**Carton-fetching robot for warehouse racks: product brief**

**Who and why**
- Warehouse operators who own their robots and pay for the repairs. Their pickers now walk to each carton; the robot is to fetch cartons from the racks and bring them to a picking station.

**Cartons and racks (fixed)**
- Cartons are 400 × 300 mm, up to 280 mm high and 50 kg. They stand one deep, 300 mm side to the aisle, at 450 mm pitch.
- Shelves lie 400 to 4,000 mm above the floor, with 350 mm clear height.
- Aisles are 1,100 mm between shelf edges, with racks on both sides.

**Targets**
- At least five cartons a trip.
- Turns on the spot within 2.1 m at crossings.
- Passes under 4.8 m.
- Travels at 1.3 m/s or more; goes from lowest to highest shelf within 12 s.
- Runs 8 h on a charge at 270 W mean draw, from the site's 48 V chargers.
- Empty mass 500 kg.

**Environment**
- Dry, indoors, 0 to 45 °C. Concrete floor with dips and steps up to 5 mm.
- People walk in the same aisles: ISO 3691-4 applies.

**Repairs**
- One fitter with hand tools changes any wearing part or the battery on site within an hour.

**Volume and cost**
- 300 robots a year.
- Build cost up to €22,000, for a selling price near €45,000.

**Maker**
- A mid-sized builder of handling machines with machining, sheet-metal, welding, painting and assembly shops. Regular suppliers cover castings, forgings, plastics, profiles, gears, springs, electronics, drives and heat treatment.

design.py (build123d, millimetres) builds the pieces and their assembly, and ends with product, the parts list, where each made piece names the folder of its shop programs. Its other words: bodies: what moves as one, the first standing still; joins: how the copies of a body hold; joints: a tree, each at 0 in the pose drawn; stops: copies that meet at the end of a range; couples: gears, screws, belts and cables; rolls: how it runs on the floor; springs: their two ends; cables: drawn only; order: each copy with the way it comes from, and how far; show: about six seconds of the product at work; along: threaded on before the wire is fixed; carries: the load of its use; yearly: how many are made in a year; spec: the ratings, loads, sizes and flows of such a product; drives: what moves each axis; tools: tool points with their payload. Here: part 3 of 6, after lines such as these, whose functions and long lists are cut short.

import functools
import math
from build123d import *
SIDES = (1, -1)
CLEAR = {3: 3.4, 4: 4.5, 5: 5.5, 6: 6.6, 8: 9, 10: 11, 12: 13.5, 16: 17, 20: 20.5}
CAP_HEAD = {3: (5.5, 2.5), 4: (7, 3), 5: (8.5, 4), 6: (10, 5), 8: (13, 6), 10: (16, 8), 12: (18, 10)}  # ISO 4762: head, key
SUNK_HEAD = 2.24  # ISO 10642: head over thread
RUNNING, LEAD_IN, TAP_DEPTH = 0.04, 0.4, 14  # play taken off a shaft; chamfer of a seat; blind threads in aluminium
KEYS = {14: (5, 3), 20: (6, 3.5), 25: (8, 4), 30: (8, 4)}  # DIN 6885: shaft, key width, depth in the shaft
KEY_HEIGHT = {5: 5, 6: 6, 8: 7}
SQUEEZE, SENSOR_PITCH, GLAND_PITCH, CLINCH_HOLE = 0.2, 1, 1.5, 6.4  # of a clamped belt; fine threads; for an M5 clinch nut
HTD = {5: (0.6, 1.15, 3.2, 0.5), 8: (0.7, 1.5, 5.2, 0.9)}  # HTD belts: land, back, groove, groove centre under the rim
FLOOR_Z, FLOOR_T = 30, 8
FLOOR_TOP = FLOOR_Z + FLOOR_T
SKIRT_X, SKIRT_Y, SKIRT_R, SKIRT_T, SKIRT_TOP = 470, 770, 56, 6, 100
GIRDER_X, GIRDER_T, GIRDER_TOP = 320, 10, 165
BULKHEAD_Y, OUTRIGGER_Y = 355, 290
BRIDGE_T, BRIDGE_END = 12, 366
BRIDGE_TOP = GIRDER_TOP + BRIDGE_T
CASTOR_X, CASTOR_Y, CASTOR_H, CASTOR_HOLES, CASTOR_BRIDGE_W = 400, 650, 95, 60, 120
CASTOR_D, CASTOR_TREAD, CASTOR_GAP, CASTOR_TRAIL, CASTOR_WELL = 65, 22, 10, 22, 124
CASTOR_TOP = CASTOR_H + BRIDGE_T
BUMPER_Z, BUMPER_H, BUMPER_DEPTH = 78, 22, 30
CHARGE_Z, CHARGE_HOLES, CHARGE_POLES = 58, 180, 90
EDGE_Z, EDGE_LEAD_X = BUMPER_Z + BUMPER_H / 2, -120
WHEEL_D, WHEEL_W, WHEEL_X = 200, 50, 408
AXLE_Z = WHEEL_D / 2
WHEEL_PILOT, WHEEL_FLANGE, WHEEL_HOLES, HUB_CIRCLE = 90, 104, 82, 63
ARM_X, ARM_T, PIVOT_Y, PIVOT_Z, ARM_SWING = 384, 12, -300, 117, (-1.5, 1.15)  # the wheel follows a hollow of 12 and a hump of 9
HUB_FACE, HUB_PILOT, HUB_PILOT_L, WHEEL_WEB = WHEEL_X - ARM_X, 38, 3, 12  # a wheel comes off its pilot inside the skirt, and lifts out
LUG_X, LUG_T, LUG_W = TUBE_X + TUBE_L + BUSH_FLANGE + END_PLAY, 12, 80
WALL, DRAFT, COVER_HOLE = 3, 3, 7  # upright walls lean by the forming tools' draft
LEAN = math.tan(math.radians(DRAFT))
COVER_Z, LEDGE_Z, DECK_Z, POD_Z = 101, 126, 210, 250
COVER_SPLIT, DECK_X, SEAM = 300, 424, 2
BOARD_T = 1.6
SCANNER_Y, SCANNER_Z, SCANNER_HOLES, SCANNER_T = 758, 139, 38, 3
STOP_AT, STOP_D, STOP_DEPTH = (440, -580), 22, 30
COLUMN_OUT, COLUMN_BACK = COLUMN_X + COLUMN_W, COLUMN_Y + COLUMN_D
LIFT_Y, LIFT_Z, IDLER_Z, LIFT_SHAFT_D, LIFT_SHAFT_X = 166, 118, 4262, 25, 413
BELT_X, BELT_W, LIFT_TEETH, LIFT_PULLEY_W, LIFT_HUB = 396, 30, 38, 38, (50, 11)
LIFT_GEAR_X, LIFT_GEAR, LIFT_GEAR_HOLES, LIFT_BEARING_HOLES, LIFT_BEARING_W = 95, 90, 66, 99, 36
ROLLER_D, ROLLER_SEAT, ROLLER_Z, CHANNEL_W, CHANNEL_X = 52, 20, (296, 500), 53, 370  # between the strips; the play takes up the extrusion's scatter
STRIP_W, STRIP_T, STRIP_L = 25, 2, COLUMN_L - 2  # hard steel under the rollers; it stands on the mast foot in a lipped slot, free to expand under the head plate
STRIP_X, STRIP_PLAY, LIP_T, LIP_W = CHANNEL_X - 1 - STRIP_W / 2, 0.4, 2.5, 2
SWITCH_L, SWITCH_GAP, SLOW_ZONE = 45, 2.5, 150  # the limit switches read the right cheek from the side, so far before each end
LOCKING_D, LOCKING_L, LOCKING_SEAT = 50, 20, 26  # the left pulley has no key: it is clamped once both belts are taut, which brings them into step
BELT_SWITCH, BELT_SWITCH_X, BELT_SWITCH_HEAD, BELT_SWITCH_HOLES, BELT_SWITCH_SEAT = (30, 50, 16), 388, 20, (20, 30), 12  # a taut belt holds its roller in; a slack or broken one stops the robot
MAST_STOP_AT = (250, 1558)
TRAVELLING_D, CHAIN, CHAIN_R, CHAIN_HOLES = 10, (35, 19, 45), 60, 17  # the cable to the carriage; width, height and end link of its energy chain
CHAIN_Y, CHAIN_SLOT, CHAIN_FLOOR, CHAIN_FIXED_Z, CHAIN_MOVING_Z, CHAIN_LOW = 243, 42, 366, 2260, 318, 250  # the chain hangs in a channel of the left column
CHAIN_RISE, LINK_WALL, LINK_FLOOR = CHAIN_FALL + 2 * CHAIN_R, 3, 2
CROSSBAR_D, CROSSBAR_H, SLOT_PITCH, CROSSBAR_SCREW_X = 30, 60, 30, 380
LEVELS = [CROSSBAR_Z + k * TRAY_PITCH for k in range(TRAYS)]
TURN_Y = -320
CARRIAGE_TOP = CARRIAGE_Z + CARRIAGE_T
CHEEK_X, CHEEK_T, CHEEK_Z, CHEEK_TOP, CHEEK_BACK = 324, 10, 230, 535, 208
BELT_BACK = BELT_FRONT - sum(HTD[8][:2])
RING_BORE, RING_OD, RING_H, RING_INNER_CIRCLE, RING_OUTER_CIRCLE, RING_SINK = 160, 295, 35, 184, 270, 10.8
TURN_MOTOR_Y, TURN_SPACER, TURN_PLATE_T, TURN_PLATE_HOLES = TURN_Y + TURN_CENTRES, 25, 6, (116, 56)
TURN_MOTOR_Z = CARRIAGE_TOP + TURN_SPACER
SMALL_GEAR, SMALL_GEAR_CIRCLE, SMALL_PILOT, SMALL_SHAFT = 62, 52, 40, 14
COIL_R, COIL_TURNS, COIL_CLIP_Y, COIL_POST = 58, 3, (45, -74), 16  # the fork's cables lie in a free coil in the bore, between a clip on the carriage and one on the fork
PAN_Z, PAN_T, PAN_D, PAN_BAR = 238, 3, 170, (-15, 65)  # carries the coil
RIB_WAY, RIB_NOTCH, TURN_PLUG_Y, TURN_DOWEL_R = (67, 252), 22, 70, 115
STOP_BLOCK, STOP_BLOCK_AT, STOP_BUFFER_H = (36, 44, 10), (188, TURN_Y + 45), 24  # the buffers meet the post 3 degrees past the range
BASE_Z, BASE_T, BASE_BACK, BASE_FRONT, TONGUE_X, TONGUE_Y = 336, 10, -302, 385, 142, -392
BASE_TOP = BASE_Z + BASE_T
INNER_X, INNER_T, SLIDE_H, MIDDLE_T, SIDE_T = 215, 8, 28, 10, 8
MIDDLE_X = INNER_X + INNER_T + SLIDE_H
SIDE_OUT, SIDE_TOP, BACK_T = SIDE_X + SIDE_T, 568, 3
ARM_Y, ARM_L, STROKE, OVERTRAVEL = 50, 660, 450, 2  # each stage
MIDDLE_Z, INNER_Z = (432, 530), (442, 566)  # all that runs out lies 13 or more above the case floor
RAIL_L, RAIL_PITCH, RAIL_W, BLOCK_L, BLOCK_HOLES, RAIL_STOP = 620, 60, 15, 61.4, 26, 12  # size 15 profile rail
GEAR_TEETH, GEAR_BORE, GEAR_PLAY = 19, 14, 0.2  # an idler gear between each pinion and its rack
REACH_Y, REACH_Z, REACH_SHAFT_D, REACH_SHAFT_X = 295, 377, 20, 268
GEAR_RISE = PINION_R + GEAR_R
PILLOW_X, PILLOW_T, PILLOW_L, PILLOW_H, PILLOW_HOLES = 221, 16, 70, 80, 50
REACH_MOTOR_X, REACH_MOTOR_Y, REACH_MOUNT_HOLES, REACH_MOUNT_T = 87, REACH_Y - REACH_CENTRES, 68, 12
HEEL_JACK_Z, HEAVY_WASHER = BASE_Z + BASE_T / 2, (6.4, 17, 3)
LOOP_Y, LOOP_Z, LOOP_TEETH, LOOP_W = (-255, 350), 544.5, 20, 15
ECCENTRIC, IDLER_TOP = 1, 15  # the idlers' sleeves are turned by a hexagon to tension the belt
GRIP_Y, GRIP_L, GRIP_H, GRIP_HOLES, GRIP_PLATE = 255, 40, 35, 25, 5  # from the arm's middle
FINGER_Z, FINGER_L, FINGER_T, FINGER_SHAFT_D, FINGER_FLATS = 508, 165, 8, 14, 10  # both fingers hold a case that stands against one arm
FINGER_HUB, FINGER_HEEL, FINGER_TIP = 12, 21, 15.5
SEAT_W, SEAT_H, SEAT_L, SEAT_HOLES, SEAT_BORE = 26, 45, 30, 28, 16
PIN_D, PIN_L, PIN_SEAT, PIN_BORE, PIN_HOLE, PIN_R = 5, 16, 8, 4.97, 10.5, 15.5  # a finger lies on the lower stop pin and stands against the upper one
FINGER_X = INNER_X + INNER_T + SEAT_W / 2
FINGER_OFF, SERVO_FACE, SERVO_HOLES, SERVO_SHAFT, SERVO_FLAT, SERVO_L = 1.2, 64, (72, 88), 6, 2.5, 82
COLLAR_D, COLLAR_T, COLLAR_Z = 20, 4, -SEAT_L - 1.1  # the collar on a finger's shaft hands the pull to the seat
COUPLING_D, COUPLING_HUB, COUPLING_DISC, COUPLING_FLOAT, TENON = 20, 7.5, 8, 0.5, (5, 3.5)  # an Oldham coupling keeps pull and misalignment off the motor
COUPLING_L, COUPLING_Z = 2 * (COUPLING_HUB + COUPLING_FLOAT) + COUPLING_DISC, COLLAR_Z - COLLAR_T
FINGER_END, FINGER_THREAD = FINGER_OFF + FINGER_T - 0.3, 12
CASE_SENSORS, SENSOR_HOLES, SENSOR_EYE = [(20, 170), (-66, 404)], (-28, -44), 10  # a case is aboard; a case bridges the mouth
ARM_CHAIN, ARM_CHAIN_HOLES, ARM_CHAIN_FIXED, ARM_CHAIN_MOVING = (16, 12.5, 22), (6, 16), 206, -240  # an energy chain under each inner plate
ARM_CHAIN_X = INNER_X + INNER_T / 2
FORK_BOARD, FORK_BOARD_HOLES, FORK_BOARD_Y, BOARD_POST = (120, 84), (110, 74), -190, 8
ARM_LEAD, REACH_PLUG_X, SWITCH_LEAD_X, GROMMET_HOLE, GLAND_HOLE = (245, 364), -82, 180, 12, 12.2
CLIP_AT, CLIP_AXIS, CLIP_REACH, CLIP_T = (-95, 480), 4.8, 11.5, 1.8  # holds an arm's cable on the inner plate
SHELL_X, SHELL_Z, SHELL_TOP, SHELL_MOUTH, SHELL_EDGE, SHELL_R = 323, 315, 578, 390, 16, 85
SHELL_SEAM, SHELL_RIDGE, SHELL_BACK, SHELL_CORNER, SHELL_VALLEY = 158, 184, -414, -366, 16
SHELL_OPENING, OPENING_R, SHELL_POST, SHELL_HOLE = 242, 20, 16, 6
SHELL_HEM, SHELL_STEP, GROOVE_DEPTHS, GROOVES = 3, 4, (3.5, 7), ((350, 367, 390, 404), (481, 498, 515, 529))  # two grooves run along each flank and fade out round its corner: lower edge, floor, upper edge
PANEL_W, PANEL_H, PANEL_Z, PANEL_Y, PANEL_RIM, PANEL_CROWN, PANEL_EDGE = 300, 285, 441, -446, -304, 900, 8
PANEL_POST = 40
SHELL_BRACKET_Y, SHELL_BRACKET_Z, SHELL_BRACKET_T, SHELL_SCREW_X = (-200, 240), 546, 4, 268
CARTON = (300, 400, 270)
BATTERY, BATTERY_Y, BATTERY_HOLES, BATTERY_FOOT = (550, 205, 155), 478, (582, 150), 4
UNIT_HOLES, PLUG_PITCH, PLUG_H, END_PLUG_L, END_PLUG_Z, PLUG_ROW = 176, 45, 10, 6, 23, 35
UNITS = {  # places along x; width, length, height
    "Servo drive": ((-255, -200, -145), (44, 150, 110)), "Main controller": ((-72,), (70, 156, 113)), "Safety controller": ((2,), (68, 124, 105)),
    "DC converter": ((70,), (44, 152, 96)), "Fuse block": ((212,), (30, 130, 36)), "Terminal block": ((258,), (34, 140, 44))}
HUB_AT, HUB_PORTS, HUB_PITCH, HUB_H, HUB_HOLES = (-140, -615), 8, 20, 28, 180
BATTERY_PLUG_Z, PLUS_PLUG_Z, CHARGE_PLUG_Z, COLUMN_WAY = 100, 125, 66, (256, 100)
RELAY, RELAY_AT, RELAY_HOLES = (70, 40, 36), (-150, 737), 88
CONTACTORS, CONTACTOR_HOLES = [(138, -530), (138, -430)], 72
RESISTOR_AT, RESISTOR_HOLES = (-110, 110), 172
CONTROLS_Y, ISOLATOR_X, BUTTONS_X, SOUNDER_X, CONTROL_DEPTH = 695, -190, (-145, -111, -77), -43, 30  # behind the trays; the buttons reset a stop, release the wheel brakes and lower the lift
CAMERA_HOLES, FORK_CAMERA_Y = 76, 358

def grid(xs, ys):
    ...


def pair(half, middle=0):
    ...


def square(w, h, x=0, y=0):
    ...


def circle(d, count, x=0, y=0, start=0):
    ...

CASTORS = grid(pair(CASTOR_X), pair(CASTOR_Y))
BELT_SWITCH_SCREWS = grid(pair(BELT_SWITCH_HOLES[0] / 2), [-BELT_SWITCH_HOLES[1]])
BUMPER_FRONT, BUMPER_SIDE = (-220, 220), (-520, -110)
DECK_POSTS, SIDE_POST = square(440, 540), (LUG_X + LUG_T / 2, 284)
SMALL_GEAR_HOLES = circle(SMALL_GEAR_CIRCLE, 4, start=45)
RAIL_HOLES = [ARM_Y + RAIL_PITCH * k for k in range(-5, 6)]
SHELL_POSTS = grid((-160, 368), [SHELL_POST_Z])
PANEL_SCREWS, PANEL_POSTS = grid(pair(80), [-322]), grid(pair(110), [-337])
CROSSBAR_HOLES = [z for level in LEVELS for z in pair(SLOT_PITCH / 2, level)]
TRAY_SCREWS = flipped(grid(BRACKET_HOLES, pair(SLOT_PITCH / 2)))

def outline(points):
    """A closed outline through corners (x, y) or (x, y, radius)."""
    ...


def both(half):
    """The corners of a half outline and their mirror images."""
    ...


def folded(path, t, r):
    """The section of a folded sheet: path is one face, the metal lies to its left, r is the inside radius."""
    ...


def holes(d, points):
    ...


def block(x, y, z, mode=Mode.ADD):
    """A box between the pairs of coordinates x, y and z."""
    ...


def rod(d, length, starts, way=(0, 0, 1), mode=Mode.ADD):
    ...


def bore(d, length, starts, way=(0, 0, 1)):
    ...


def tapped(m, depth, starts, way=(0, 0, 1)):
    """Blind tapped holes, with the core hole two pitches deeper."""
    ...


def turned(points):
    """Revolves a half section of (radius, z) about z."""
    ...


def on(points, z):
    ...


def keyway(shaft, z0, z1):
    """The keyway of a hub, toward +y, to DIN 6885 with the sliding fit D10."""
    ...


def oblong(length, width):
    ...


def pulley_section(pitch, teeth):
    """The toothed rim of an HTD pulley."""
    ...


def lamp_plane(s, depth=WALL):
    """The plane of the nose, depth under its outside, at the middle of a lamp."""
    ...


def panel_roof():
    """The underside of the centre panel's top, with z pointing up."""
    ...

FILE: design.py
def make_finger_shaft():  # its collar bears on the inner bush when the finger pulls, the finger itself on the outer one when it pushes
    r, end, spigot, tail = (FINGER_SHAFT_D - RUNNING) / 2, FINGER_END, (SERVO_SHAFT - RUNNING / 2) / 2, COUPLING_Z - COUPLING_HUB
    with BuildPart() as shaft:
        turned([(0, tail), (spigot - 0.3, tail), (spigot, tail + 0.3), (spigot, COUPLING_Z), (COLLAR_D / 2, COUPLING_Z), (COLLAR_D / 2, COLLAR_Z), (r, COLLAR_Z), (r, end - 0.5), (r - 0.5, end), (0, end)])
        for s in SIDES:
            block((s * FINGER_FLATS / 2, s * (r + 1)), pair(r + 1), (FINGER_OFF, end), Mode.SUBTRACT)
        block(pair(spigot), (SERVO_FLAT, spigot), (tail, COUPLING_Z - 1), Mode.SUBTRACT)
        tapped(6, FINGER_THREAD, [(0, 0, end)], (0, 0, -1))
    return shaft.part


def make_finger():  # the blade lies to one side of the shaft, and stands 4.6 clear of the doubling belt's idlers; its heel and its upper edge meet the stop pins
    edge = -PIN_D / 2
    with BuildPart() as finger:
        with BuildSketch() as blank:
            add(outline([(edge, edge), (-FINGER_L, edge, 5), (-FINGER_L, -FINGER_TIP, 5), (-40, -FINGER_HEEL, 40), (edge, -FINGER_HEEL, 2)]))
            Circle(FINGER_HUB)
            fillet([v for v in blank.vertices() if abs(math.hypot(v.X, v.Y) - FINGER_HUB) < 0.01 and max(v.X, v.Y) < 0], PIN_D / 2)
            with BuildSketch(mode=Mode.SUBTRACT):
                Circle(FINGER_SHAFT_D / 2 + 0.1)
                Rectangle(FINGER_FLATS + 0.2, 2 * FINGER_SHAFT_D, mode=Mode.INTERSECT)
        extrude(amount=FINGER_T)
    return finger.part


def make_fork_board():
    with BuildPart() as board:
        with BuildSketch():
            RectangleRounded(*FORK_BOARD, 3)
            holes(3.2, square(*FORK_BOARD_HOLES))
        extrude(amount=BOARD_T)
    return board.part


# Shroud: two side shells and a raised centre panel, vacuum formed
@functools.cache
def shell_plan(z, step, inset, s, spare):
    """A level section of a side shell's skin: a facet that dips toward the centre panel, a round corner and a straight flank. It runs on by spare past both ends."""
    d = inset + (z - SHELL_Z) * LEAN
    x, ridge = SHELL_X - d - step, SHELL_RIDGE - 8 + (z - SHELL_Z) * 0.04
    slope, dip = (SHELL_CORNER - SHELL_BACK) / (SHELL_X - SHELL_RIDGE), SHELL_VALLEY / (SHELL_RIDGE - SHELL_SEAM)
    back = SHELL_BACK + d * math.hypot(1, slope) + (ridge - SHELL_RIDGE) * slope
    inner, ridge = SHELL_SEAM - 6 - spare, ridge - inset * 0.1
    points = [(inner, back + (ridge - inner) * dip), (ridge, back, 22 - inset), (x, back + (x - ridge) * slope, SHELL_R - d), (x, SHELL_MOUTH + 10 + spare), (inner, SHELL_MOUTH + 10 + spare)]
    return [(s * p[0], *p[1:]) for p in points]


def shell_body(inset, s=1, spare=10):
    """A side shell's skin, whose flank steps in at two grooves."""
    bands, levels = (-SHELL_HEM, 0, SHELL_STEP), [(SHELL_Z - spare, -SHELL_HEM)]
    for (start, low, high, end), depth, below, above in zip(GROOVES, GROOVE_DEPTHS, bands, bands[1:]):
        levels += [(start - 0.2 * inset, below), (low - 0.2 * inset, depth), (high + 0.1 * inset, depth), (end + 0.1 * inset, above)]
    levels.append((SHELL_TOP - inset, SHELL_STEP))
    with BuildPart() as skin:
        loft([Plane.XY.offset(z) * outline(shell_plan(z, step, inset, s, spare)) for z, step in levels], ruled=True)
        fillet([e for e in skin.edges().group_by(Axis.Z)[-1] if abs(e.center().X) > SHELL_SEAM - 5 - spare and e.center().Y < SHELL_MOUTH], SHELL_EDGE - inset)
    return skin.part


def shell(s):
    with BuildPart() as side:
        add(shell_body(0, s))
        add(shell_body(WALL, s), mode=Mode.SUBTRACT)
        block((s * SHELL_SEAM, s * 400), (-500, SHELL_MOUTH), (SHELL_Z, 700), Mode.INTERSECT)
        with BuildSketch(Plane.XY.offset(SHELL_TOP - 10)):  # the opening for the case
            with Locations((0, BASE_BACK + 400)):
                RectangleRounded(2 * SHELL_OPENING, 800, OPENING_R)
        extrude(amount=20, mode=Mode.SUBTRACT)
        bore(SHELL_HOLE, 10, [(s * SHELL_SCREW_X, y, SHELL_TOP - 5) for y in SHELL_BRACKET_Y])
        bore(SHELL_HOLE, 20, [(s * (SIDE_OUT + SHELL_POST - 5), y, z) for y, z in SHELL_POSTS], (s, 0, 0))
    return side.part


def make_right_shell():
    return shell(1)


def make_left_shell():
    return shell(-1)


@functools.cache
def panel_body(inset):
    def section(y):
        d = (y - PANEL_Y) * LEAN - inset
        return Plane.XZ.offset(-y) * outline(both([(PANEL_W / 2 + d, PANEL_Z - PANEL_H / 2 - d, PANEL_EDGE + 2 - inset), (PANEL_W / 2 + d, PANEL_Z + PANEL_H / 2 + d, PANEL_EDGE + 2 - inset)]))

    with BuildPart() as skin:
        loft([section(PANEL_Y - 5), section(PANEL_RIM + 10)], ruled=True)
        with Locations((0, PANEL_Y + PANEL_CROWN, PANEL_Z)):
            Cylinder(PANEL_CROWN - inset, 2 * PANEL_H, mode=Mode.INTERSECT)
        fillet(skin.faces().sort_by(Axis.Y)[0].edges(), PANEL_EDGE - inset)
    return skin.part


def make_centre_panel():
    with BuildPart() as panel:
        add(panel_body(0))
        add(panel_body(WALL), mode=Mode.SUBTRACT)
        split(bisect_by=Plane.XZ.offset(-PANEL_RIM))
        bore(COVER_HOLE, 10, [panel_roof().from_local_coords((x, 0, -2)) for x, _ in PANEL_SCREWS], panel_roof().z_dir)
        bore(COVER_HOLE, 10, on(PANEL_POSTS, BASE_Z - PANEL_POST + 2), (0, 0, -1))
    return panel.part


# Standard parts
def hexagon(flats, z0, z1, mode=Mode.ADD):
    extrude(Plane.XY.offset(z0) * outline(circle(flats / math.cos(math.pi / 6), 6)), z1 - z0, mode=mode)


def hex_screw(m, length, flats, head):
    with BuildPart() as screw:
        turned([(0, -length), (0.4 * m, -length), (m / 2, 0.1 * m - length), (m / 2, 0), (0, 0)])
        hexagon(flats, 0, head)
    return screw.part


def grommet(hole, t, inside):
    r, b = hole / 2, inside / 2
    with BuildPart() as body:
        turned([(b, 1.8), (r + 0.5, 1.8, 1), (r + 1.5, 0), (r, 0), (r, -t), (r + 1.5, -t), (r + 0.5, -t - 1.8, 1), (b, -t - 1.8)])
    return body.part


@functools.cache
def cap_screw(m, length):
    head, key = CAP_HEAD[m]
    with BuildPart() as screw:
        turned([(0, -length), (0.4 * m, -length), (m / 2, 0.1 * m - length), (m / 2, 0), (head / 2, 0), (head / 2, 0.9 * m), (head / 2 - 0.1 * m, m), (0, m)])
        hexagon(key, 0.45 * m, m, Mode.SUBTRACT)
    return screw.part


@functools.cache
def button_screw(m, length):
    head, high, key = {3: (5.7, 1.65, 2), 4: (7.6, 2.2, 2.5), 5: (9.5, 2.75, 3), 6: (10.5, 3.3, 4)}[m]
    with BuildPart() as screw:
        turned([(0, -length), (0.4 * m, -length), (m / 2, 0.1 * m - length), (m / 2, 0), (head / 2, 0), (head / 2, 0.2 * high), (0.38 * head, 0.68 * high), (0.62 * key, high), (0, high)])
        hexagon(key, 0.3 * high, high, Mode.SUBTRACT)
    return screw.part


@functools.cache
def flanged_screw(m, length):
    """ISO 7380-2."""
    flange, thick = {4: (9.4, 0.8), 5: (11.8, 1)}[m]
    with BuildPart() as screw:
        add(button_screw(m, length))
        add(ring(m, flange, thick))
    return screw.part


@functools.cache
def sunk_screw(m, length):
    head = SUNK_HEAD * m / 2
    with BuildPart() as screw:
        turned([(0, -length), (0.4 * m, -length), (m / 2, 0.1 * m - length), (m / 2, m / 2 - head), (head, 0), (0, 0)])
        hexagon(0.64 * m, -0.42 * m, 0, Mode.SUBTRACT)
    return screw.part


@functools.cache
def set_screw(m, length):
    with BuildPart() as screw:
        turned([(0, -length), (0.38 * m, -length), (m / 2, 0.12 * m - length), (m / 2, 0), (0, 0)])
        hexagon(m / 2, -0.45 * m, 0, Mode.SUBTRACT)
    return screw.part


def tapping_screw(d, length):
    with BuildPart() as screw:
        turned([(0, -length), (0.3, -length), (d / 2, 2.3 - length), (d / 2, 0), (2.75, 0), (2.75, 1.4), (1.8, 2.4), (0, 2.4)])
        block(pair(1.4), pair(0.3), (1.2, 2.4), Mode.SUBTRACT)
        block(pair(0.3), pair(1.4), (1.2, 2.4), Mode.SUBTRACT)
    return screw.part


@functools.cache
def shoulder_screw(d, length, m, thread):
    """ISO 7379; the shoulder is 0.04 under its size."""
    with BuildPart() as screw:
        turned([(0, -length - thread), (0.4 * m, -length - thread), (m / 2, 0.1 * m - length - thread), (m / 2, -length), (d / 2 - 0.02, -length), (d / 2 - 0.02, 0),
                (0.76 * d, 0), (0.76 * d, 0.7 * d), (0, 0.7 * d)])
        hexagon(d / 2, 0.3 * d, 0.7 * d, Mode.SUBTRACT)
    return screw.part


@functools.cache
def nut(m, flats, high):
    with BuildPart() as body:
        hexagon(flats, 0, high)
        bore(m, high, [(0, 0, 0)])
    return body.part


def make_clinch_nut():
    with BuildPart() as body:
        turned([(2.5, -0.9), (CLINCH_HOLE / 2, -0.9), (CLINCH_HOLE / 2, 0), (4.35, 0), (4.35, 2), (2.5, 2)])
    return body.part


def dowel_pin(d, length):
    with BuildPart() as pin:
        rod(d, length, [(0, 0, 0)])
        chamfer(pin.edges().filter_by(GeomType.CIRCLE), d / 10)
    return pin.part


@functools.cache
def gland(m, flats, high, stud, cable):
    """Drawn tight on its cable; the thread points to -z."""
    with BuildPart() as body:
        turned([(0, -stud), (m / 2, -stud), (m / 2, 0), (0.48 * flats, 0), (0.48 * flats, high, 0.2 * flats), (0, high)])
        hexagon(flats, 1, 0.24 * high)
        hexagon(flats, 0.29 * high, 0.64 * high)
        bore(cable, high + stud, [(0, 0, -stud)])
        bore(cable + 2, stud, [(0, 0, -stud)])
    return body.part


def p_clip(d, axis, reach):
    """The cable runs along y at the height axis; the screw stands at x = reach."""
    with BuildPart() as clip:
        block((0, reach + 6), pair(6), (0, CLIP_T))
        fillet(clip.edges().filter_by(Axis.Z).group_by(Axis.X)[-1], 4.8)
        rod(2 * axis - 0.2, 14.4, [(0, -7.2, axis)], (0, 1, 0))
        bore(d, 14.4, [(0, -7.2, axis)], (0, 1, 0))
        bore(5.3, CLIP_T, [(reach, 0, 0)])
    return clip.part

def make_coupling_hub():
    """Its tenon points along +z, and its set screw stands on the +y side."""
    with BuildPart() as hub:
        with Locations((0, 0, COUPLING_HUB)):
            Box(COUPLING_D, TENON[0] - RUNNING, 2 * TENON[1], rotation=(0, 0, 45))
        rod(COUPLING_D, COUPLING_L, [(0, 0, 0)], mode=Mode.INTERSECT)
        rod(COUPLING_D, COUPLING_HUB, [(0, 0, 0)])
        bore(SERVO_SHAFT, COUPLING_L, [(0, 0, 0)])
        bore(4, COUPLING_D / 2, [(0, 0, COUPLING_HUB / 2)], (0, 1, 0))
    return hub.part


def make_coupling_disc():
    with BuildPart() as disc:
        Cylinder(COUPLING_D / 2, COUPLING_DISC)
        for s in SIDES:
            with Locations((0, 0, -s * COUPLING_DISC / 2)):
                Box(2 * COUPLING_D, TENON[0], 2 * TENON[1], rotation=(0, 0, 45 * s), mode=Mode.SUBTRACT)
    return disc.part


def make_locking_assembly():  # its double cones are drawn as one ring
    screws = on(circle((LIFT_SHAFT_D + LOCKING_D) / 2, 8), LOCKING_L)
    with BuildPart() as unit:
        add(ring(LIFT_SHAFT_D, LOCKING_D, LOCKING_L))
        rod(CAP_HEAD[6][0], 6, screws)
        with BuildSketch(Plane.XY.offset(LOCKING_L + 6)):
            with Locations(*[p[:2] for p in screws]):
                RegularPolygon(CAP_HEAD[6][1] / 2, 6, major_radius=False)
        extrude(amount=-3.3, mode=Mode.SUBTRACT)
    return unit.part


@functools.cache
def ring(inside, outside, high):
    with BuildPart() as body:
        turned([(inside / 2, 0), (outside / 2, 0), (outside / 2, high), (inside / 2, high)])
    return body.part


@functools.cache
def flanged_bush(inside, outside, length, flange, thick):
    """The flange stands on z = 0, the sleeve points to -z."""
    with BuildPart() as bush:
        turned([(inside / 2, thick - length), (outside / 2 - 0.3, thick - length), (outside / 2, thick + 0.6 - length), (outside / 2, 0), (flange / 2, 0), (flange / 2, thick), (inside / 2, thick)])
    return bush.part


@functools.cache
def standoff(m, length, stud):
    with BuildPart() as post:
        hexagon({3: 5.5, 4: 7, 5: 8, 6: 10}[m], 0, length)
        rod(m, stud, [(0, 0, -stud)])
        bore(m, min(length - 1, 2.4 * m), [(0, 0, length)], (0, 0, -1))
    return post.part


@functools.cache
def parallel_key(shaft, length):
    """Placed like its seat: the shaft lies along z, the key on its +y side."""
    width, depth = KEYS[shaft]
    with BuildPart() as key:
        extrude(Plane((0, shaft / 2 - depth, 0), (0, 0, 1), (0, 1, 0)) * oblong(length, width), KEY_HEIGHT[width])
    return key.part


def key_top(shaft):
    width, depth = KEYS[shaft]
    return shaft / 2 - depth + KEY_HEIGHT[width]


@functools.cache
def rubber_buffer(d, high, m, stud, tapped_top=False):
    with BuildPart() as buffer:
        turned([(0, -stud), (m / 2, -stud), (m / 2, 0), (d / 2, 0), (d / 2, high - 1), (d / 2 - 1, high), (0, high)])
        if tapped_top:
            bore(m, 8, [(0, 0, high)], (0, 0, -1))
    return buffer.part


@functools.cache
def timing_pulley(pitch, teeth, width, shaft, flange=0, hub=(0, 0), screw=None):
    """Bored and keyed, centred on z = 0, with its hub (diameter, length) toward -z and a set screw at z = screw."""
    rim = teeth * pitch / (2 * math.pi)
    with BuildPart() as pulley:
        extrude(pulley_section(pitch, teeth), width / 2, both=True)
        if flange:
            rod(2 * (rim + flange), 1, [(0, 0, width / 2 - 1), (0, 0, -width / 2)])
        if hub[1]:
            rod(hub[0], hub[1], [(0, 0, -width / 2 - hub[1])])
        bore(shaft, 200, [(0, 0, -100)])
        if shaft in KEYS:
            keyway(shaft, -100, 100)
        if screw is not None:
            bore(5, rim + 10, [(0, 0, screw)], (0, 1, 0))
    return pulley.part


def make_clamped_pulley():
    """It is centred on the shaft by its bore, and has a seat for the locking assembly in its outer face."""
    with BuildPart() as pulley:
        add(timing_pulley(8, LIFT_TEETH, LIFT_PULLEY_W, LIFT_SHAFT_D + RUNNING, 5, LIFT_HUB))
        bore(LOCKING_D, LOCKING_SEAT, [(0, 0, LIFT_PULLEY_W / 2)], (0, 0, -1))
    return pulley.part


@functools.cache
def idler_sleeve(inside, seat, width, below, above):
    """The inner rings and spacers of an idler pulley that is centred on z = 0."""
    r, w = seat / 2 - 0.03, width / 2 + 0.25
    with BuildPart() as sleeve:
        turned([(inside / 2, -below), (r + 1.5, -below), (r + 1.5, -w), (r, -w), (r, w), (r + 1.5, w), (r + 1.5, above), (inside / 2, above)])
    return sleeve.part


def make_eccentric_sleeve():
    """The inner rings of an arm's idler, on a sleeve whose screw stands off its axis."""
    r, w, below = 4.97, (LOOP_W + 4) / 2 + 0.25, LOOP_Z - MIDDLE_Z[1]
    with BuildPart() as sleeve:
        turned([(0, -below), (6.5, -below), (6.5, -w), (r, -w), (r, w), (0, w)])
        hexagon(13, w, IDLER_TOP)
        bore(5.1, below + IDLER_TOP, [(0, -ECCENTRIC, -below)])
    return sleeve.part


@functools.cache
def timing_belt(pitch, teeth, other, centres, width):
    land, back = HTD[pitch][:2]
    r1, r2 = (n * pitch / (2 * math.pi) for n in (teeth, other))
    a = math.asin((r1 - r2) / centres)
    with BuildPart() as belt:
        with BuildSketch():
            for h, mode in ((back, Mode.ADD), (-land, Mode.SUBTRACT)):
                p, q = ((r1 + h) * math.sin(a), (r1 + h) * math.cos(a)), (centres + (r2 + h) * math.sin(a), (r2 + h) * math.cos(a))
                with BuildLine():
                    Line(p, q)
                    ThreePointArc(q, (centres + r2 + h, 0), (q[0], -q[1]))
                    Line((q[0], -q[1]), (p[0], -p[1]))
                    ThreePointArc((p[0], -p[1]), (-r1 - h, 0), p)
                make_face(mode=mode)
        extrude(amount=width / 2, both=True)
    return belt.part


def rail_section(play):
    w, n = RAIL_W / 2 + play, 5.5 + play
    return Plane.YZ * outline(both([(w, 0), (w, 6.7), (n, 8.7), (n, 10.2), (w, 12), (w, 15 + play)]))


def make_rail():
    with BuildPart() as rail:
        extrude(rail_section(0), RAIL_L / 2, both=True)
        with Locations(*[(y - ARM_Y, 0, 15) for y in RAIL_HOLES]):
            CounterBoreHole(CLEAR[4] / 2, 3.75, 5.3)
    return rail.part


def make_rail_block():
    with BuildPart() as carriage:
        block(pair(19.7), pair(17), (4.3, SLIDE_H))
        block(pair(BLOCK_L / 2), pair(16.5), (4.3, SLIDE_H - 1))
        extrude(rail_section(0.05), BLOCK_L, both=True, mode=Mode.SUBTRACT)
        bore(4, 5, on(square(BLOCK_HOLES, BLOCK_HOLES), SLIDE_H), (0, 0, -1))
    return carriage.part


RING_TRACK, RING_ROLLER = (RING_BORE + RING_OD) / 4, 10


def make_turn_outer_ring():
    p, h, c = RING_TRACK + 0.05, RING_ROLLER, RING_H / 2
    with BuildPart() as outer:
        turned([(p, 0), (RING_OD / 2, 0), (RING_OD / 2, RING_H), (p, RING_H), (p, c + h), (p + h, c), (p, c - h)])
        with Locations(*on(circle(RING_OUTER_CIRCLE, 12, start=15), RING_H)):
            CounterBoreHole(CLEAR[10] / 2, 8.75, RING_SINK)
    return outer.part


def make_turn_inner_ring():  # the crossed rollers are drawn as one ridge
    p, h, c = RING_TRACK - 0.05, RING_ROLLER, RING_H / 2
    with BuildPart() as inner:
        turned([(RING_BORE / 2, 0), (p, 0), (p, c - h), (p + h, c), (p, c + h), (p, RING_H), (RING_BORE / 2 + 1, RING_H), (RING_BORE / 2, RING_H - 1)])
        bore(10, RING_H, on(circle(RING_INNER_CIRCLE, 12), 0))
    return inner.part


def make_lift_bearing_housing():
    with BuildPart() as housing:
        with BuildSketch():
            add(outline([(92, 0, 15), (0, 38, 34), (-92, 0, 15), (0, -38, 34)]))
            holes(11.5, grid(pair(LIFT_BEARING_HOLES / 2), [0]))
        extrude(amount=13)
        rod(66, 27, [(0, 0, 0)])
        bore(34.1, 27, [(0, 0, 0)])
        bore(42.1, 12.1, [(0, 0, 9.95)])
    return housing.part


def make_lift_bearing_insert():
    with BuildPart() as insert:
        turned([(LIFT_SHAFT_D / 2, 2), (17, 2), (17, 10), (21, 10), (21, 22), (17, 22), (17, LIFT_BEARING_W), (LIFT_SHAFT_D / 2, LIFT_BEARING_W)])
    return insert.part


def make_guide_roller():
    """A combined roller: the ring runs between the column's lips, the small roller in its face on the channel's floor, where an eccentric sets its play."""
    r, tip = ROLLER_D / 2, CHANNEL_X - 0.1 - CHEEK_X - CHEEK_T
    face = tip - 4.5
    with BuildPart() as roller:
        turned([(0, -CHEEK_T - 13), (10, -CHEEK_T - 13), (10, 1 - CHEEK_T), (9.98, 1 - CHEEK_T), (9.98, 0), (20, 0), (20, 13.5), (r - 1, 13.5), (r, 14.5), (r, face - 1), (r - 1, face), (0, face)])
        rod(20, 12, [(-6, 0, tip - 10)], (1, 0, 0))
    return roller.part


def chain_end(size, m, screws):
    """The end link of an energy chain, in which the cable is tied: a trough along +y that is screwed down on z = 0."""
    w, h, length = size
    with BuildPart() as link:
        block(pair(w / 2), (0, length), (0, h))
        block(pair(w / 2 - LINK_WALL), (0, length), (LINK_FLOOR, h), Mode.SUBTRACT)
        bore(CLEAR[m], LINK_FLOOR, on(screws, 0))
    return link.part


# Bought drives: a case and its output. All have encoders; wheels, lift and turn have brakes too.
def servo_body(flange, z0, z1):
    """A square servo motor from z0 to z1, with the cap over its encoder at z1."""
    way = math.copysign(1, z1 - z0)
    body = outline(both([(flange / 2 - 8, -flange / 2), (flange / 2, 8 - flange / 2), (flange / 2, flange / 2 - 8), (flange / 2 - 8, flange / 2)]))
    extrude(Plane.XY.offset(z0) * body, z1 - z0 - 22 * way, dir=(0, 0, 1))
    rod(flange - 6, 22, [(0, 0, z1)], (0, 0, -way))


WHEEL_MOTOR_END = -234


def make_wheel_drive_case():  # z along the axle, outward from the arm's inner face
    with BuildPart() as case:
        with BuildSketch(Plane.XY.offset(-12)):
            RectangleRounded(WHEEL_FLANGE, WHEEL_FLANGE, 8)
            holes(8, square(WHEEL_HOLES, WHEEL_HOLES))
        extrude(amount=12)
        rod(WHEEL_PILOT, 46 + ARM_T + 1, [(0, 0, -46)])
        servo_body(80, -46, WHEEL_MOTOR_END)
        block(pair(16), (40, 54), (-200, -166))
        bore(76.1, 35, [(0, 0, ARM_T + 1)], (0, 0, -1))
        bore(82.1, 15.1, [(0, 0, -12.05)])
    return case.part


def make_wheel_drive_output():
    with BuildPart() as output:
        turned([(0, -21), (38, -21), (38, -12), (41, -12), (41, 3), (38, 3), (38, ARM_T + 2), (40, ARM_T + 2), (40, HUB_FACE),
                (HUB_PILOT / 2, HUB_FACE), (HUB_PILOT / 2, HUB_FACE + HUB_PILOT_L), (0, HUB_FACE + HUB_PILOT_L)])
        bore(8, 14, on(circle(HUB_CIRCLE, 6), HUB_FACE), (0, 0, -1))
    return output.part


def make_drive_wheel():
    r, pilot, web, outside = WHEEL_D / 2, (HUB_PILOT + RUNNING) / 2, HUB_FACE + WHEEL_WEB, HUB_FACE + WHEEL_W
    with BuildPart() as wheel:
        turned([(pilot, HUB_FACE), (r, HUB_FACE, 4), (r, outside, 4), (72, outside), (72, web, 5), (pilot, web)])
        bore(CLEAR[8], WHEEL_WEB, on(circle(HUB_CIRCLE, 6), HUB_FACE))
    return wheel.part


def make_lift_drive_case():  # z along the lift shaft, the motor toward -x
    half = LIFT_GEAR / 2
    with BuildPart() as motor:
        rod(84, 56, [(0, 0, half)])
        servo_body(100, half + 56, 304)
        block((-64, -50), pair(16), (236, 270))  # plug
    with BuildPart() as case:
        block(pair(half), pair(half), pair(half))
        chamfer(case.edges().filter_by(Axis.Z), 5)
        add(Rot(0, -90, 0) * motor.part)
        bore(40.1, LIFT_GEAR, [(0, 0, -half)])
        bore(8, 14, on(square(LIFT_GEAR_HOLES, LIFT_GEAR_HOLES), -half))
    return case.part


def make_lift_drive_output():
    half, r = LIFT_GEAR / 2 + 0.05, LIFT_SHAFT_D / 2
    with BuildPart() as sleeve:
        turned([(r, -half - 3), (23, -half - 3), (23, -half), (20, -half), (20, half), (23, half), (23, half + 3), (r, half + 3)])
        keyway(LIFT_SHAFT_D, -60, 60)
    return sleeve.part


def small_gear_face(depth):
    """The output end of a size 60 planetary reducer, with its face on z = 0."""
    block(pair(SMALL_GEAR / 2), pair(SMALL_GEAR / 2), (-depth, 0))
    rod(SMALL_PILOT, 3, [(0, 0, 0)])
    bore(20.1, 25, [(0, 0, 3)], (0, 0, -1))
    bore(26.1, 12.1, [(0, 0, -18.05)])
    bore(5, 12, on(SMALL_GEAR_HOLES, 0), (0, 0, -1))


def make_turn_drive_case():  # right-angled, the motor toward +y
    half = SMALL_GEAR / 2
    with BuildPart() as motor:
        rod(58, 42, [(0, 0, half)])
        servo_body(60, half + 42, 214)
    with BuildPart() as case:
        small_gear_face(SMALL_GEAR)
        add(Pos(0, 0, -half) * Rot(-90, 0, 0) * motor.part)
        block((-40, -30), pair(24, TURN_PLUG_Y - TURN_MOTOR_Y), (-half - 22, -half + 8))  # plugs, in and through
    return case.part


def make_reach_drive_case():
    with BuildPart() as case:
        small_gear_face(26)
        rod(58, 40, [(0, 0, -66)])
        servo_body(60, -66, -200)
        block((30, 40), pair(10), pair(12, REACH_PLUG_X - REACH_MOTOR_X))  # plug
    return case.part


@functools.cache
def small_gear_output(length):
    """The output shaft, with its key."""
    with BuildPart() as shaft:
        turned([(0, -21), (10, -21), (10, -18), (13, -18), (13, -6), (10, -6), (10, 4), (SMALL_SHAFT / 2, 4), (SMALL_SHAFT / 2, length - 0.5), (SMALL_SHAFT / 2 - 0.5, length), (0, length)])
        add(Pos(0, 0, (length + 12) / 2) * parallel_key(SMALL_SHAFT, length - 16))
    return shaft.part


def make_finger_servo_case():  # placed like the finger's seat
    with BuildPart() as case:
        block(pair(SEAT_W / 2), pair(SEAT_W / 2), (-SERVO_FACE - 32, -SERVO_FACE))
        rod(22, SERVO_L - 32, [(0, 0, -SERVO_FACE - SERVO_L)])
        bore(SERVO_SHAFT + 0.06, 8, [(0, 0, -SERVO_FACE - 8)])
        bore(9.1, 3.1, [(0, 0, -SERVO_FACE - 6.05)])
        bore(4, 6, [(-SEAT_W / 2, 0, -d) for d in SERVO_HOLES], (1, 0, 0))
    return case.part


def make_finger_servo_output():
    r, z = SERVO_SHAFT / 2, -SERVO_FACE
    with BuildPart() as shaft:
        turned([(0, z - 7.5), (r, z - 7.5), (r, z - 6), (4.5, z - 6), (4.5, z - 3), (r, z - 3), (r, z + 12), (0, z + 12)])
        block(pair(r), (SERVO_FLAT, r), (z + 2, z + 12), Mode.SUBTRACT)
    return shaft.part


# Castors: a top plate, a fork that swivels under it on two ball races, and twin wheels
def make_castor_plate():
    with BuildPart() as plate:
        with BuildSketch(Plane.XY.offset(CASTOR_H - 8)):
            RectangleRounded(CASTOR_HOLES + 22, CASTOR_HOLES + 22, 8)
            holes(8, square(CASTOR_HOLES, CASTOR_HOLES))
        extrude(amount=8)
        turned([(0, 72), (18, 72), (18, 77), (12, 77), (12, 83), (33, 83), (33, CASTOR_H - 8), (0, CASTOR_H - 8)])
    return plate.part


def make_castor_fork():
    r = CASTOR_D / 2
    with BuildPart() as fork:
        turned([(0, 68), (34, 68), (34, 82.95), (12.05, 82.95), (12.05, 77.05), (18.05, 77.05), (18.05, 71.95), (0, 71.95)])
        extrude(Plane.YZ * outline([(-28, 68), (CASTOR_TRAIL - 10, r - 16, 12), (CASTOR_TRAIL + 18, r - 8, 12), (30, 68)]), CASTOR_GAP / 2 - 0.05, both=True)
        bore(12.06, CASTOR_GAP, [(-CASTOR_GAP / 2, CASTOR_TRAIL, r)], (1, 0, 0))
    return fork.part


def make_castor_wheels():
    r, inner = CASTOR_D / 2, CASTOR_GAP / 2
    half = [(inner + CASTOR_TREAD - 3, 0), (inner + CASTOR_TREAD - 3, 18), (inner + CASTOR_TREAD, 21), (inner + CASTOR_TREAD, r, 7), (inner, r, 7), (inner, 6)]
    with BuildPart() as wheels:
        turned([(p[1], p[0], *p[2:]) for p in both(half)])
    return wheels.part


# Bought electrics
def make_bumper():
    """A pressure-sensitive rubber edge on its retaining rail, bent round the skirt."""
    with BuildPart() as edge:
        path = [(-SKIRT_X - BUMPER_DEPTH, -SEAM), (-SKIRT_X - BUMPER_DEPTH, -SKIRT_Y - BUMPER_DEPTH), (SKIRT_X + BUMPER_DEPTH, -SKIRT_Y - BUMPER_DEPTH), (SKIRT_X + BUMPER_DEPTH, -SEAM)]
        extrude(Plane.XY.offset(BUMPER_Z) * folded(path, BUMPER_DEPTH, SKIRT_R), BUMPER_H)
        fillet([e for e in edge.edges().filter_by(Plane.XY) if max(abs(e.center().X) - SKIRT_X, -e.center().Y - SKIRT_Y) > BUMPER_DEPTH - 1 or e.geom_type == GeomType.CIRCLE and e.radius > SKIRT_R + 1], 8)
        bore(5, 10, [(x, -SKIRT_Y, EDGE_Z) for x in BUMPER_FRONT], (0, -1, 0))
        for s in SIDES:
            bore(5, 10, [(s * SKIRT_X, y, EDGE_Z) for y in BUMPER_SIDE], (s, 0, 0))
    return edge.part


def make_battery():
    w, d, h = BATTERY
    with BuildPart() as pack:
        block(pair(w / 2), pair(d / 2), (0, h))
        fillet(pack.edges().filter_by(Axis.Z), 8)
        block(pair(BATTERY_HOLES[0] / 2 + 13), pair(d / 2 - 10), (0, BATTERY_FOOT))
        bore(CLEAR[8], BATTERY_FOOT, on(square(*BATTERY_HOLES), 0))
        block(pair(34), (-d / 2 - 8, -d / 2), pair(12, BATTERY_PLUG_Z - FLOOR_TOP))  # minus and data plug
        block(pair(20, ISOLATOR_X), (d / 2, d / 2 + 8), pair(12, PLUS_PLUG_Z - FLOOR_TOP))  # plus plug
        block(pair(20), (d / 2, d / 2 + 8), pair(10, CHARGE_PLUG_Z - FLOOR_TOP))  # charging plug
        for s in SIDES:
            block((s * 150, s * 250), pair(22), (h - 14, h), Mode.SUBTRACT)  # grips
    return pack.part


@functools.cache
def cabinet_unit(name, fins=0, rows=1):
    """A drive or controller that stands on two ears, with three plugs on top and rows of plugs at each end."""
    w, length, h = UNITS[name][1]
    with BuildPart() as unit:
        block(pair(w / 2), pair(length / 2), (0, h))
        block(pair(min(w / 2, 14)), pair(UNIT_HOLES / 2 + 7), (0, 2))
        bore(CLEAR[4], 2, on(grid([0], pair(UNIT_HOLES / 2)), 0))
        for k in range(fins):
            block((-w / 2, 12 - w / 2), pair(4, (k - (fins - 1) / 2) * 12), (4, h), Mode.SUBTRACT)
        for k in (-1, 0, 1):
            block(pair(6), pair(15, k * PLUG_PITCH), (h, h + PLUG_H))
        for k in range(rows):
            block(pair(15), pair(length / 2 + END_PLUG_L), pair(8, END_PLUG_Z + k * PLUG_ROW))
    return unit.part


def make_sensor_hub():
    with BuildPart() as hub:
        extrude(oblong(HUB_HOLES + 14, 28), 4)
        block(pair(HUB_HOLES / 2 - 8), pair(14), (0, HUB_H - 10))
        rod(14, HUB_H, on(grid([HUB_PITCH * (k - (HUB_PORTS - 1) / 2) for k in range(HUB_PORTS)], [0]), 0))
        bore(CLEAR[5], 4, on(grid(pair(HUB_HOLES / 2), [0]), 0))
    return hub.part


def make_contactor():
    with BuildPart() as contactor:
        extrude(oblong(CONTACTOR_HOLES + 14, 20), 2)
        rod(54, 58, [(0, 0, 0)])
        rod(8, 12, on(grid(pair(13), [0]), 58))
        bore(CLEAR[4], 2, on(grid(pair(CONTACTOR_HOLES / 2), [0]), 0))
    return contactor.part


def make_brake_resistor():
    with BuildPart() as resistor:
        block(pair(20), pair(RESISTOR_HOLES / 2 + 7), (0, 2))
        block(pair(20), pair(RESISTOR_HOLES / 2 - 12), (0, 20))
        bore(CLEAR[4], 2, on(grid([0], pair(RESISTOR_HOLES / 2)), 0))
    return resistor.part


def make_charge_relay():
    w, d, h = RELAY
    with BuildPart() as relay:
        extrude(oblong(RELAY_HOLES + 14, 20), 2)
        block(pair(w / 2), pair(d / 2), (0, h))
        bore(CLEAR[4], 2, on(grid(pair(RELAY_HOLES / 2), [0]), 0))
    return relay.part


def make_charge_block():  # z out of the skirt
    with BuildPart() as body:
        extrude(oblong(CHARGE_HOLES + 24, 30), 10)
        with Locations(*on(grid(pair(CHARGE_HOLES / 2), [0]), 10)):
            CounterBoreHole(CLEAR[5] / 2, 5, 6)
        bore(8, 10, on(grid(pair(CHARGE_POLES / 2), [0]), 0))
    return body.part


def make_charge_contact():
    with BuildPart() as contact:
        block(pair(32), pair(11), (10, 13))
        rod(8, 26, [(0, 0, -16)])
    return contact.part


def make_scanner():
    with BuildPart() as scanner:
        block(pair(25), pair(25), (0, 16))
        fillet(scanner.edges().filter_by(Axis.Z), 5)
        turned([(0, 16), (23, 16), (23, 20), (20, 46), (20, 50, 3), (0, 50)])
        bore(3, 6, on(square(SCANNER_HOLES, SCANNER_HOLES)[::3], 0))
    return scanner.part


def make_floor_camera():
    with BuildPart() as camera:
        block(pair(CAMERA_HOLES / 2 + 7), pair(14), (0, 2))
        block(pair(30), pair(30), (0, 44))
        bore(CLEAR[4], 2, on(grid(pair(CAMERA_HOLES / 2), [0]), 0))
        bore(40, 16, [(0, 0, 0)])
        rod(16, 10, [(0, 0, 6)])  # the lens
    return camera.part


def make_fork_camera():
    with BuildPart() as camera:
        block(pair(CAMERA_HOLES / 2 + 7), pair(14), (0, 2))
        block(pair(30), pair(16), (0, 44))
        bore(CLEAR[4], 2, on(grid(pair(CAMERA_HOLES / 2), [0]), 0))
        rod(22, 14, [(0, 16, 24)], (0, 1, 0))  # the lens
    return camera.part


def make_case_sensor():
    """It looks up along z; its foot lies toward -y."""
    with BuildPart() as sensor:
        block(pair(6), (SENSOR_HOLES[1] - 7, 0), (0, 2))
        block(pair(6), pair(10), (0, 31))
        rod(8, 1, [(0, 0, 31)])  # the lens
        bore(CLEAR[4], 2, on(grid([0], SENSOR_HOLES), 0))
    return sensor.part


def make_stop_body():
    """The yellow collar sits on the panel, the contacts lie in the M22 barrel behind it."""
    with BuildPart() as body:
        turned([(0, -STOP_DEPTH), (9.5, -STOP_DEPTH), (9.5, -16), (STOP_D / 2, -16), (STOP_D / 2, 0), (18, 0), (18, 7, 2), (9, 7), (9, 0), (0, 0)])
    return body.part


def make_stop_head():
    with BuildPart() as head:
        turned([(0, 4), (9, 4), (9, 11), (20, 11, 1.5), (20, 26, 7), (0, 26)])
    return head.part


def make_isolator():
    with BuildPart() as switch:
        turned([(0, -52), (10.5, -52), (10.5, -16), (STOP_D / 2, -16), (STOP_D / 2, 0), (24, 0), (24, 5), (6, 5), (6, 2), (8, 2), (8, -2), (0, -2)])
    return switch.part


def make_isolator_knob():
    with BuildPart() as knob:
        turned([(0, -1.95), (7.95, -1.95), (7.95, 1.95), (5.95, 1.95), (5.95, 5), (15, 5), (15, 14), (0, 14)])
        block(pair(4), pair(20), (5, 26))
    return knob.part


def panel_unit(high, recess):
    """A bezel on an M22 barrel, with a round recess (diameter, depth) in its face."""
    r, floor = recess[0] / 2, high - recess[1]
    with BuildPart() as body:
        turned([(0, -CONTROL_DEPTH), (9.5, -CONTROL_DEPTH), (9.5, -16), (STOP_D / 2, -16), (STOP_D / 2, 0), (14.5, 0), (14.5, high, 1.5), (r, high), (r, floor), (0, floor)])
    return body.part


def make_button_cap():
    with BuildPart() as cap:
        turned([(0, 2), (11, 2), (11, 7, 1), (0, 7)])
    return cap.part


def make_antenna():
    with BuildPart() as antenna:
        turned([(0, -14), (6, -14), (6, 0), (25, 0), (23, 20, 8), (0, 20)])
    return antenna.part


def make_proximity_switch():
    with BuildPart() as switch:
        turned([(0, -SWITCH_L), (6, -SWITCH_L), (6, -1), (5, 0), (0, 0)])
    return switch.part


def make_belt_switch():
    """It lies on z = 0 and looks along +y; its roller is pressed in to y = 0."""
    (w, length, h), head = BELT_SWITCH, BELT_SWITCH_HEAD
    with BuildPart() as switch:
        block(pair(w / 2), (-head - length, -head), (0, h))
        rod(12, 6, [(0, -head, h / 2)], (0, 1, 0))
        bore(8.1, 14, [(0, 6 - head, h / 2)], (0, -1, 0))
        bore(CLEAR[4], h, on(BELT_SWITCH_SCREWS, 0))
        bore(8, h, on(BELT_SWITCH_SCREWS, BELT_SWITCH_SEAT))
    return switch.part


def make_belt_switch_plunger():
    with BuildPart() as plunger:
        rod(8, BELT_SWITCH_HEAD + 2, [(0, -4, BELT_SWITCH[2] / 2)], (0, -1, 0))
        rod(10, 4, [(-2, -5, BELT_SWITCH[2] / 2)], (1, 0, 0))
    return plunger.part


def make_carton():
    w, d, h = CARTON
    with BuildPart() as carton:
        block(pair(w / 2), pair(d / 2), (0, h))
        block(pair(w / 2 - 4), pair(d / 2 - 4), (4, h - 4), Mode.SUBTRACT)
        block(pair(1.5), pair(d / 2), (h - 4, h), Mode.SUBTRACT)  # the flaps meet here
    return carton.part


# Where the copies stand. Lists for both sides hold the right side's copies first.
HERE, REAR, FORK = Location(), Rot(0, 0, 180), Pos(0, TURN_Y, 0)
ENDS = (HERE, REAR)
UP, DOWN, AHEAD, BEHIND = (0, 0, 1), (0, 0, -1), (0, -1, 0), (0, 1, 0)


def lying(z, points=((0, 0),)):
    return [Pos(x, y, z) for x, y in points]


def hanging(z, points):
    return [Pos(x, y, z) * Rot(180, 0, 0) for x, y in points]


def upright(x, t, sides=SIDES, y=0, z=0):
    """For a plate drawn as (y, z) that lies from x to x + t on the right, and mirrored on the left."""
    return [Plane((x if s > 0 else -x - t, y, z), (0, 1, 0), (1, 0, 0)).location for s in sides]


def outward(x, points, sides=SIDES, way=1):
    """At (y, z) on the faces at x and -x; the part's z points outward, or inward if way is -1, and its y up."""
    return [Plane((s * x, y, z), (0, s * way, 0), (s * way, 0, 0)).location for s in sides for y, z in points]


def facing(y, points, way=-1):
    """At (x, z) on the face at y; the part's z points along y the given way."""
    return [Plane((x, y, z), (-way, 0, 0), (0, way, 0)).location for x, z in points]


def athwart(ys, t):
    """For a web drawn as (x, z) on the right, and mirrored on the left; its middle lies at each y."""
    return [place for s in SIDES for y in ys for place in facing(y + s * t / 2, [(0, 0)], -s)]


def within(frames, places):
    return [frame * place for frame in frames for place in places]


def forked(places):
    return within([FORK], places)


def radial(z, r):
    """For a set screw whose top lies at r on the +y side of a hub."""
    return [Plane((0, r, z), z_dir=BEHIND).location]


LAMPS = within(ENDS, [lamp_plane(s).location * turn for s, turn in zip(SIDES, ENDS)])
WHEEL_UNITS = outward(ARM_X, [(0, AXLE_Z)])
LIFT_AXIS = outward(0, [(LIFT_Y, LIFT_Z)], [1])
REACH_AXIS = forked(outward(0, [(REACH_Y, REACH_Z)], [1]))
REACH_MOTOR = forked(outward(REACH_MOTOR_X, [(REACH_MOTOR_Y, REACH_Z)], [1]))
TURN_MOTOR = lying(TURN_MOTOR_Z, [(0, TURN_MOTOR_Y)])
PINIONS = forked(outward(PILLOW_X + PILLOW_T, [(REACH_Y, REACH_Z)]))
IDLER_GEARS = within(PINIONS, [Pos(0, GEAR_RISE, 1 + GEAR_PLAY / 2) * Rot(0, 0, -90)])
ARM_CHAIN_ENDS = forked(lying(BASE_TOP, grid(pair(ARM_CHAIN_X), [ARM_CHAIN_FIXED])) + [Pos(x, ARM_CHAIN_MOVING, INNER_Z[0]) * Rot(0, 180, 0) for x in pair(ARM_CHAIN_X)])
LIFT_IDLERS = outward(BELT_X, [(LIFT_Y, IDLER_Z)])
LOOP_X = MIDDLE_X + MIDDLE_T / 2
LOOP_POINTS = grid(pair(LOOP_X), LOOP_Y)
INNER_GRIP_Y, OUTER_GRIP_Y = pair(-GRIP_Y, ARM_Y)
FINGERS = grid(SIDES, SIDES)  # side, end
FINGER_SEATS = forked([Plane((s * FINGER_X, ARM_Y + e * ARM_L / 2, FINGER_Z), (s, 0, 0), (0, e, 0)).location for s, e in FINGERS])
FINGER_SHAFTS = [seat * Rot(0, 0, 90 + 90 * s * e) for seat, (s, e) in zip(FINGER_SEATS, FINGERS)]
COUPLING_HUBS = within(FINGER_SHAFTS, [Pos(0, 0, COUPLING_Z) * Rot(0, 180, 0), Pos(0, 0, COUPLING_Z - COUPLING_L)])
LIFT_PULLEYS = outward(BELT_X, [(LIFT_Y, LIFT_Z)])
BELT_SWITCHES = lying(BRIDGE_TOP + BRIDGE_T, grid(pair(BELT_SWITCH_X), [BELT_BACK]))
COIL_Z = (PAN_Z + PAN_T, BASE_TOP + COIL_POST)  # where the coil's clips stand
COIL_CLIPS = forked([Pos(-COIL_R, y, z) * REAR for y, z in zip(COIL_CLIP_Y, COIL_Z)])
IDLER_STUDS = within(PINIONS, lying(0, [(0, GEAR_RISE)]))
HEEL_JACK = [(REACH_MOTOR_X + REACH_MOUNT_T / 2, HEEL_JACK_Z)]
CHARGER = facing(SKIRT_Y, [(0, CHARGE_Z)], 1)
STRIPS = [(STRIP_X, y, 0) for y in pair((CHANNEL_W + STRIP_T) / 2, LIFT_Y)] + [(CHANNEL_X + STRIP_T / 2, LIFT_Y, 90)]
STOP_BLOCKS = facing(STOP_BLOCK_AT[1], grid(pair(STOP_BLOCK_AT[0]), [CARRIAGE_TOP]), 1)
CLEAT_X = CHAIN[1] / 2 - CHAIN_RISE
CHAIN_ENDS = outward(CHAIN_FLOOR, [(CHAIN_Y, CHAIN_FIXED_Z)], [-1], -1) + outward(CLEAT_X, [(CHAIN_Y, CHAIN_MOVING_Z)], [-1], -1)
CHAIN_SCREWS = grid(pair(CHAIN_HOLES / 2), [CHAIN[2] / 2])
CROSSBAR_SCREWS = facing(COLUMN_BACK + CROSSBAR_D, grid(pair(CROSSBAR_SCREW_X), CROSSBAR_HOLES), 1)

TRAY_FIXINGS = within([Pos(0, 0, z) for z in LEVELS], facing(COLUMN_BACK, TRAY_SCREWS))
CLIPS = forked([place * end for place, end in zip(outward(INNER_X, [CLIP_AT], way=-1), ENDS)])
PANEL_FIXINGS = forked(within([panel_roof().location], lying(0, [(x, 0) for x, _ in PANEL_SCREWS])))
MAST_STOPS = outward(COLUMN_OUT, [MAST_STOP_AT])
COVER_STOPS = within(ENDS, lying(POD_Z, [STOP_AT]))
SIDE_POSTS = grid(pair(SIDE_POST[0]), pair(-SIDE_POST[1]))
TRAY_Z = [level + CROSSBAR_H / 2 for level in LEVELS]
CROSSBAR_BACK = COLUMN_BACK + CROSSBAR_D
INNER_OUT, MIDDLE_OUT = INNER_X + INNER_T, MIDDLE_X + MIDDLE_T
CARTON_Y = ARM_Y + ARM_L / 2 + FINGER_OFF - 1 - CARTON[1] / 2

at = {
    "Floor plate": lying(FLOOR_Z),
    "Front skirt": lying(FLOOR_TOP),
    "Rear skirt": within([REAR], lying(FLOOR_TOP)),
    "Girder": upright(GIRDER_X, GIRDER_T),
    "Bulkhead": within(ENDS, facing(-BULKHEAD_Y, [(0, 0)])),
    "Outrigger": athwart([OUTRIGGER_Y], GIRDER_T),
    "Castor bridge": within([REAR], lying(CASTOR_H)),
    "Nose bridge": lying(CASTOR_H),
    "Front bridge": lying(GIRDER_TOP),
    "Mast bridge": lying(GIRDER_TOP),
    "Pivot lug": upright(LUG_X, LUG_T, y=PIVOT_Y),
    "Pivot cradle": athwart(pair((LUG_W + GIRDER_T) / 2, PIVOT_Y), GIRDER_T),
    "Castor plate": lying(0, CASTORS),
    "Castor fork": lying(0, CASTORS),
    "Castor wheels": [Plane((x, y + CASTOR_TRAIL, CASTOR_D / 2), z_dir=(1, 0, 0)).location for x, y in CASTORS],
    "Castor screw": within(lying(0, CASTORS), lying(CASTOR_TOP, square(CASTOR_HOLES, CASTOR_HOLES))),
    "Swing arm": upright(ARM_X, ARM_T),
    "Castor pad": lying(CASTOR_H, CASTORS[1::2]),
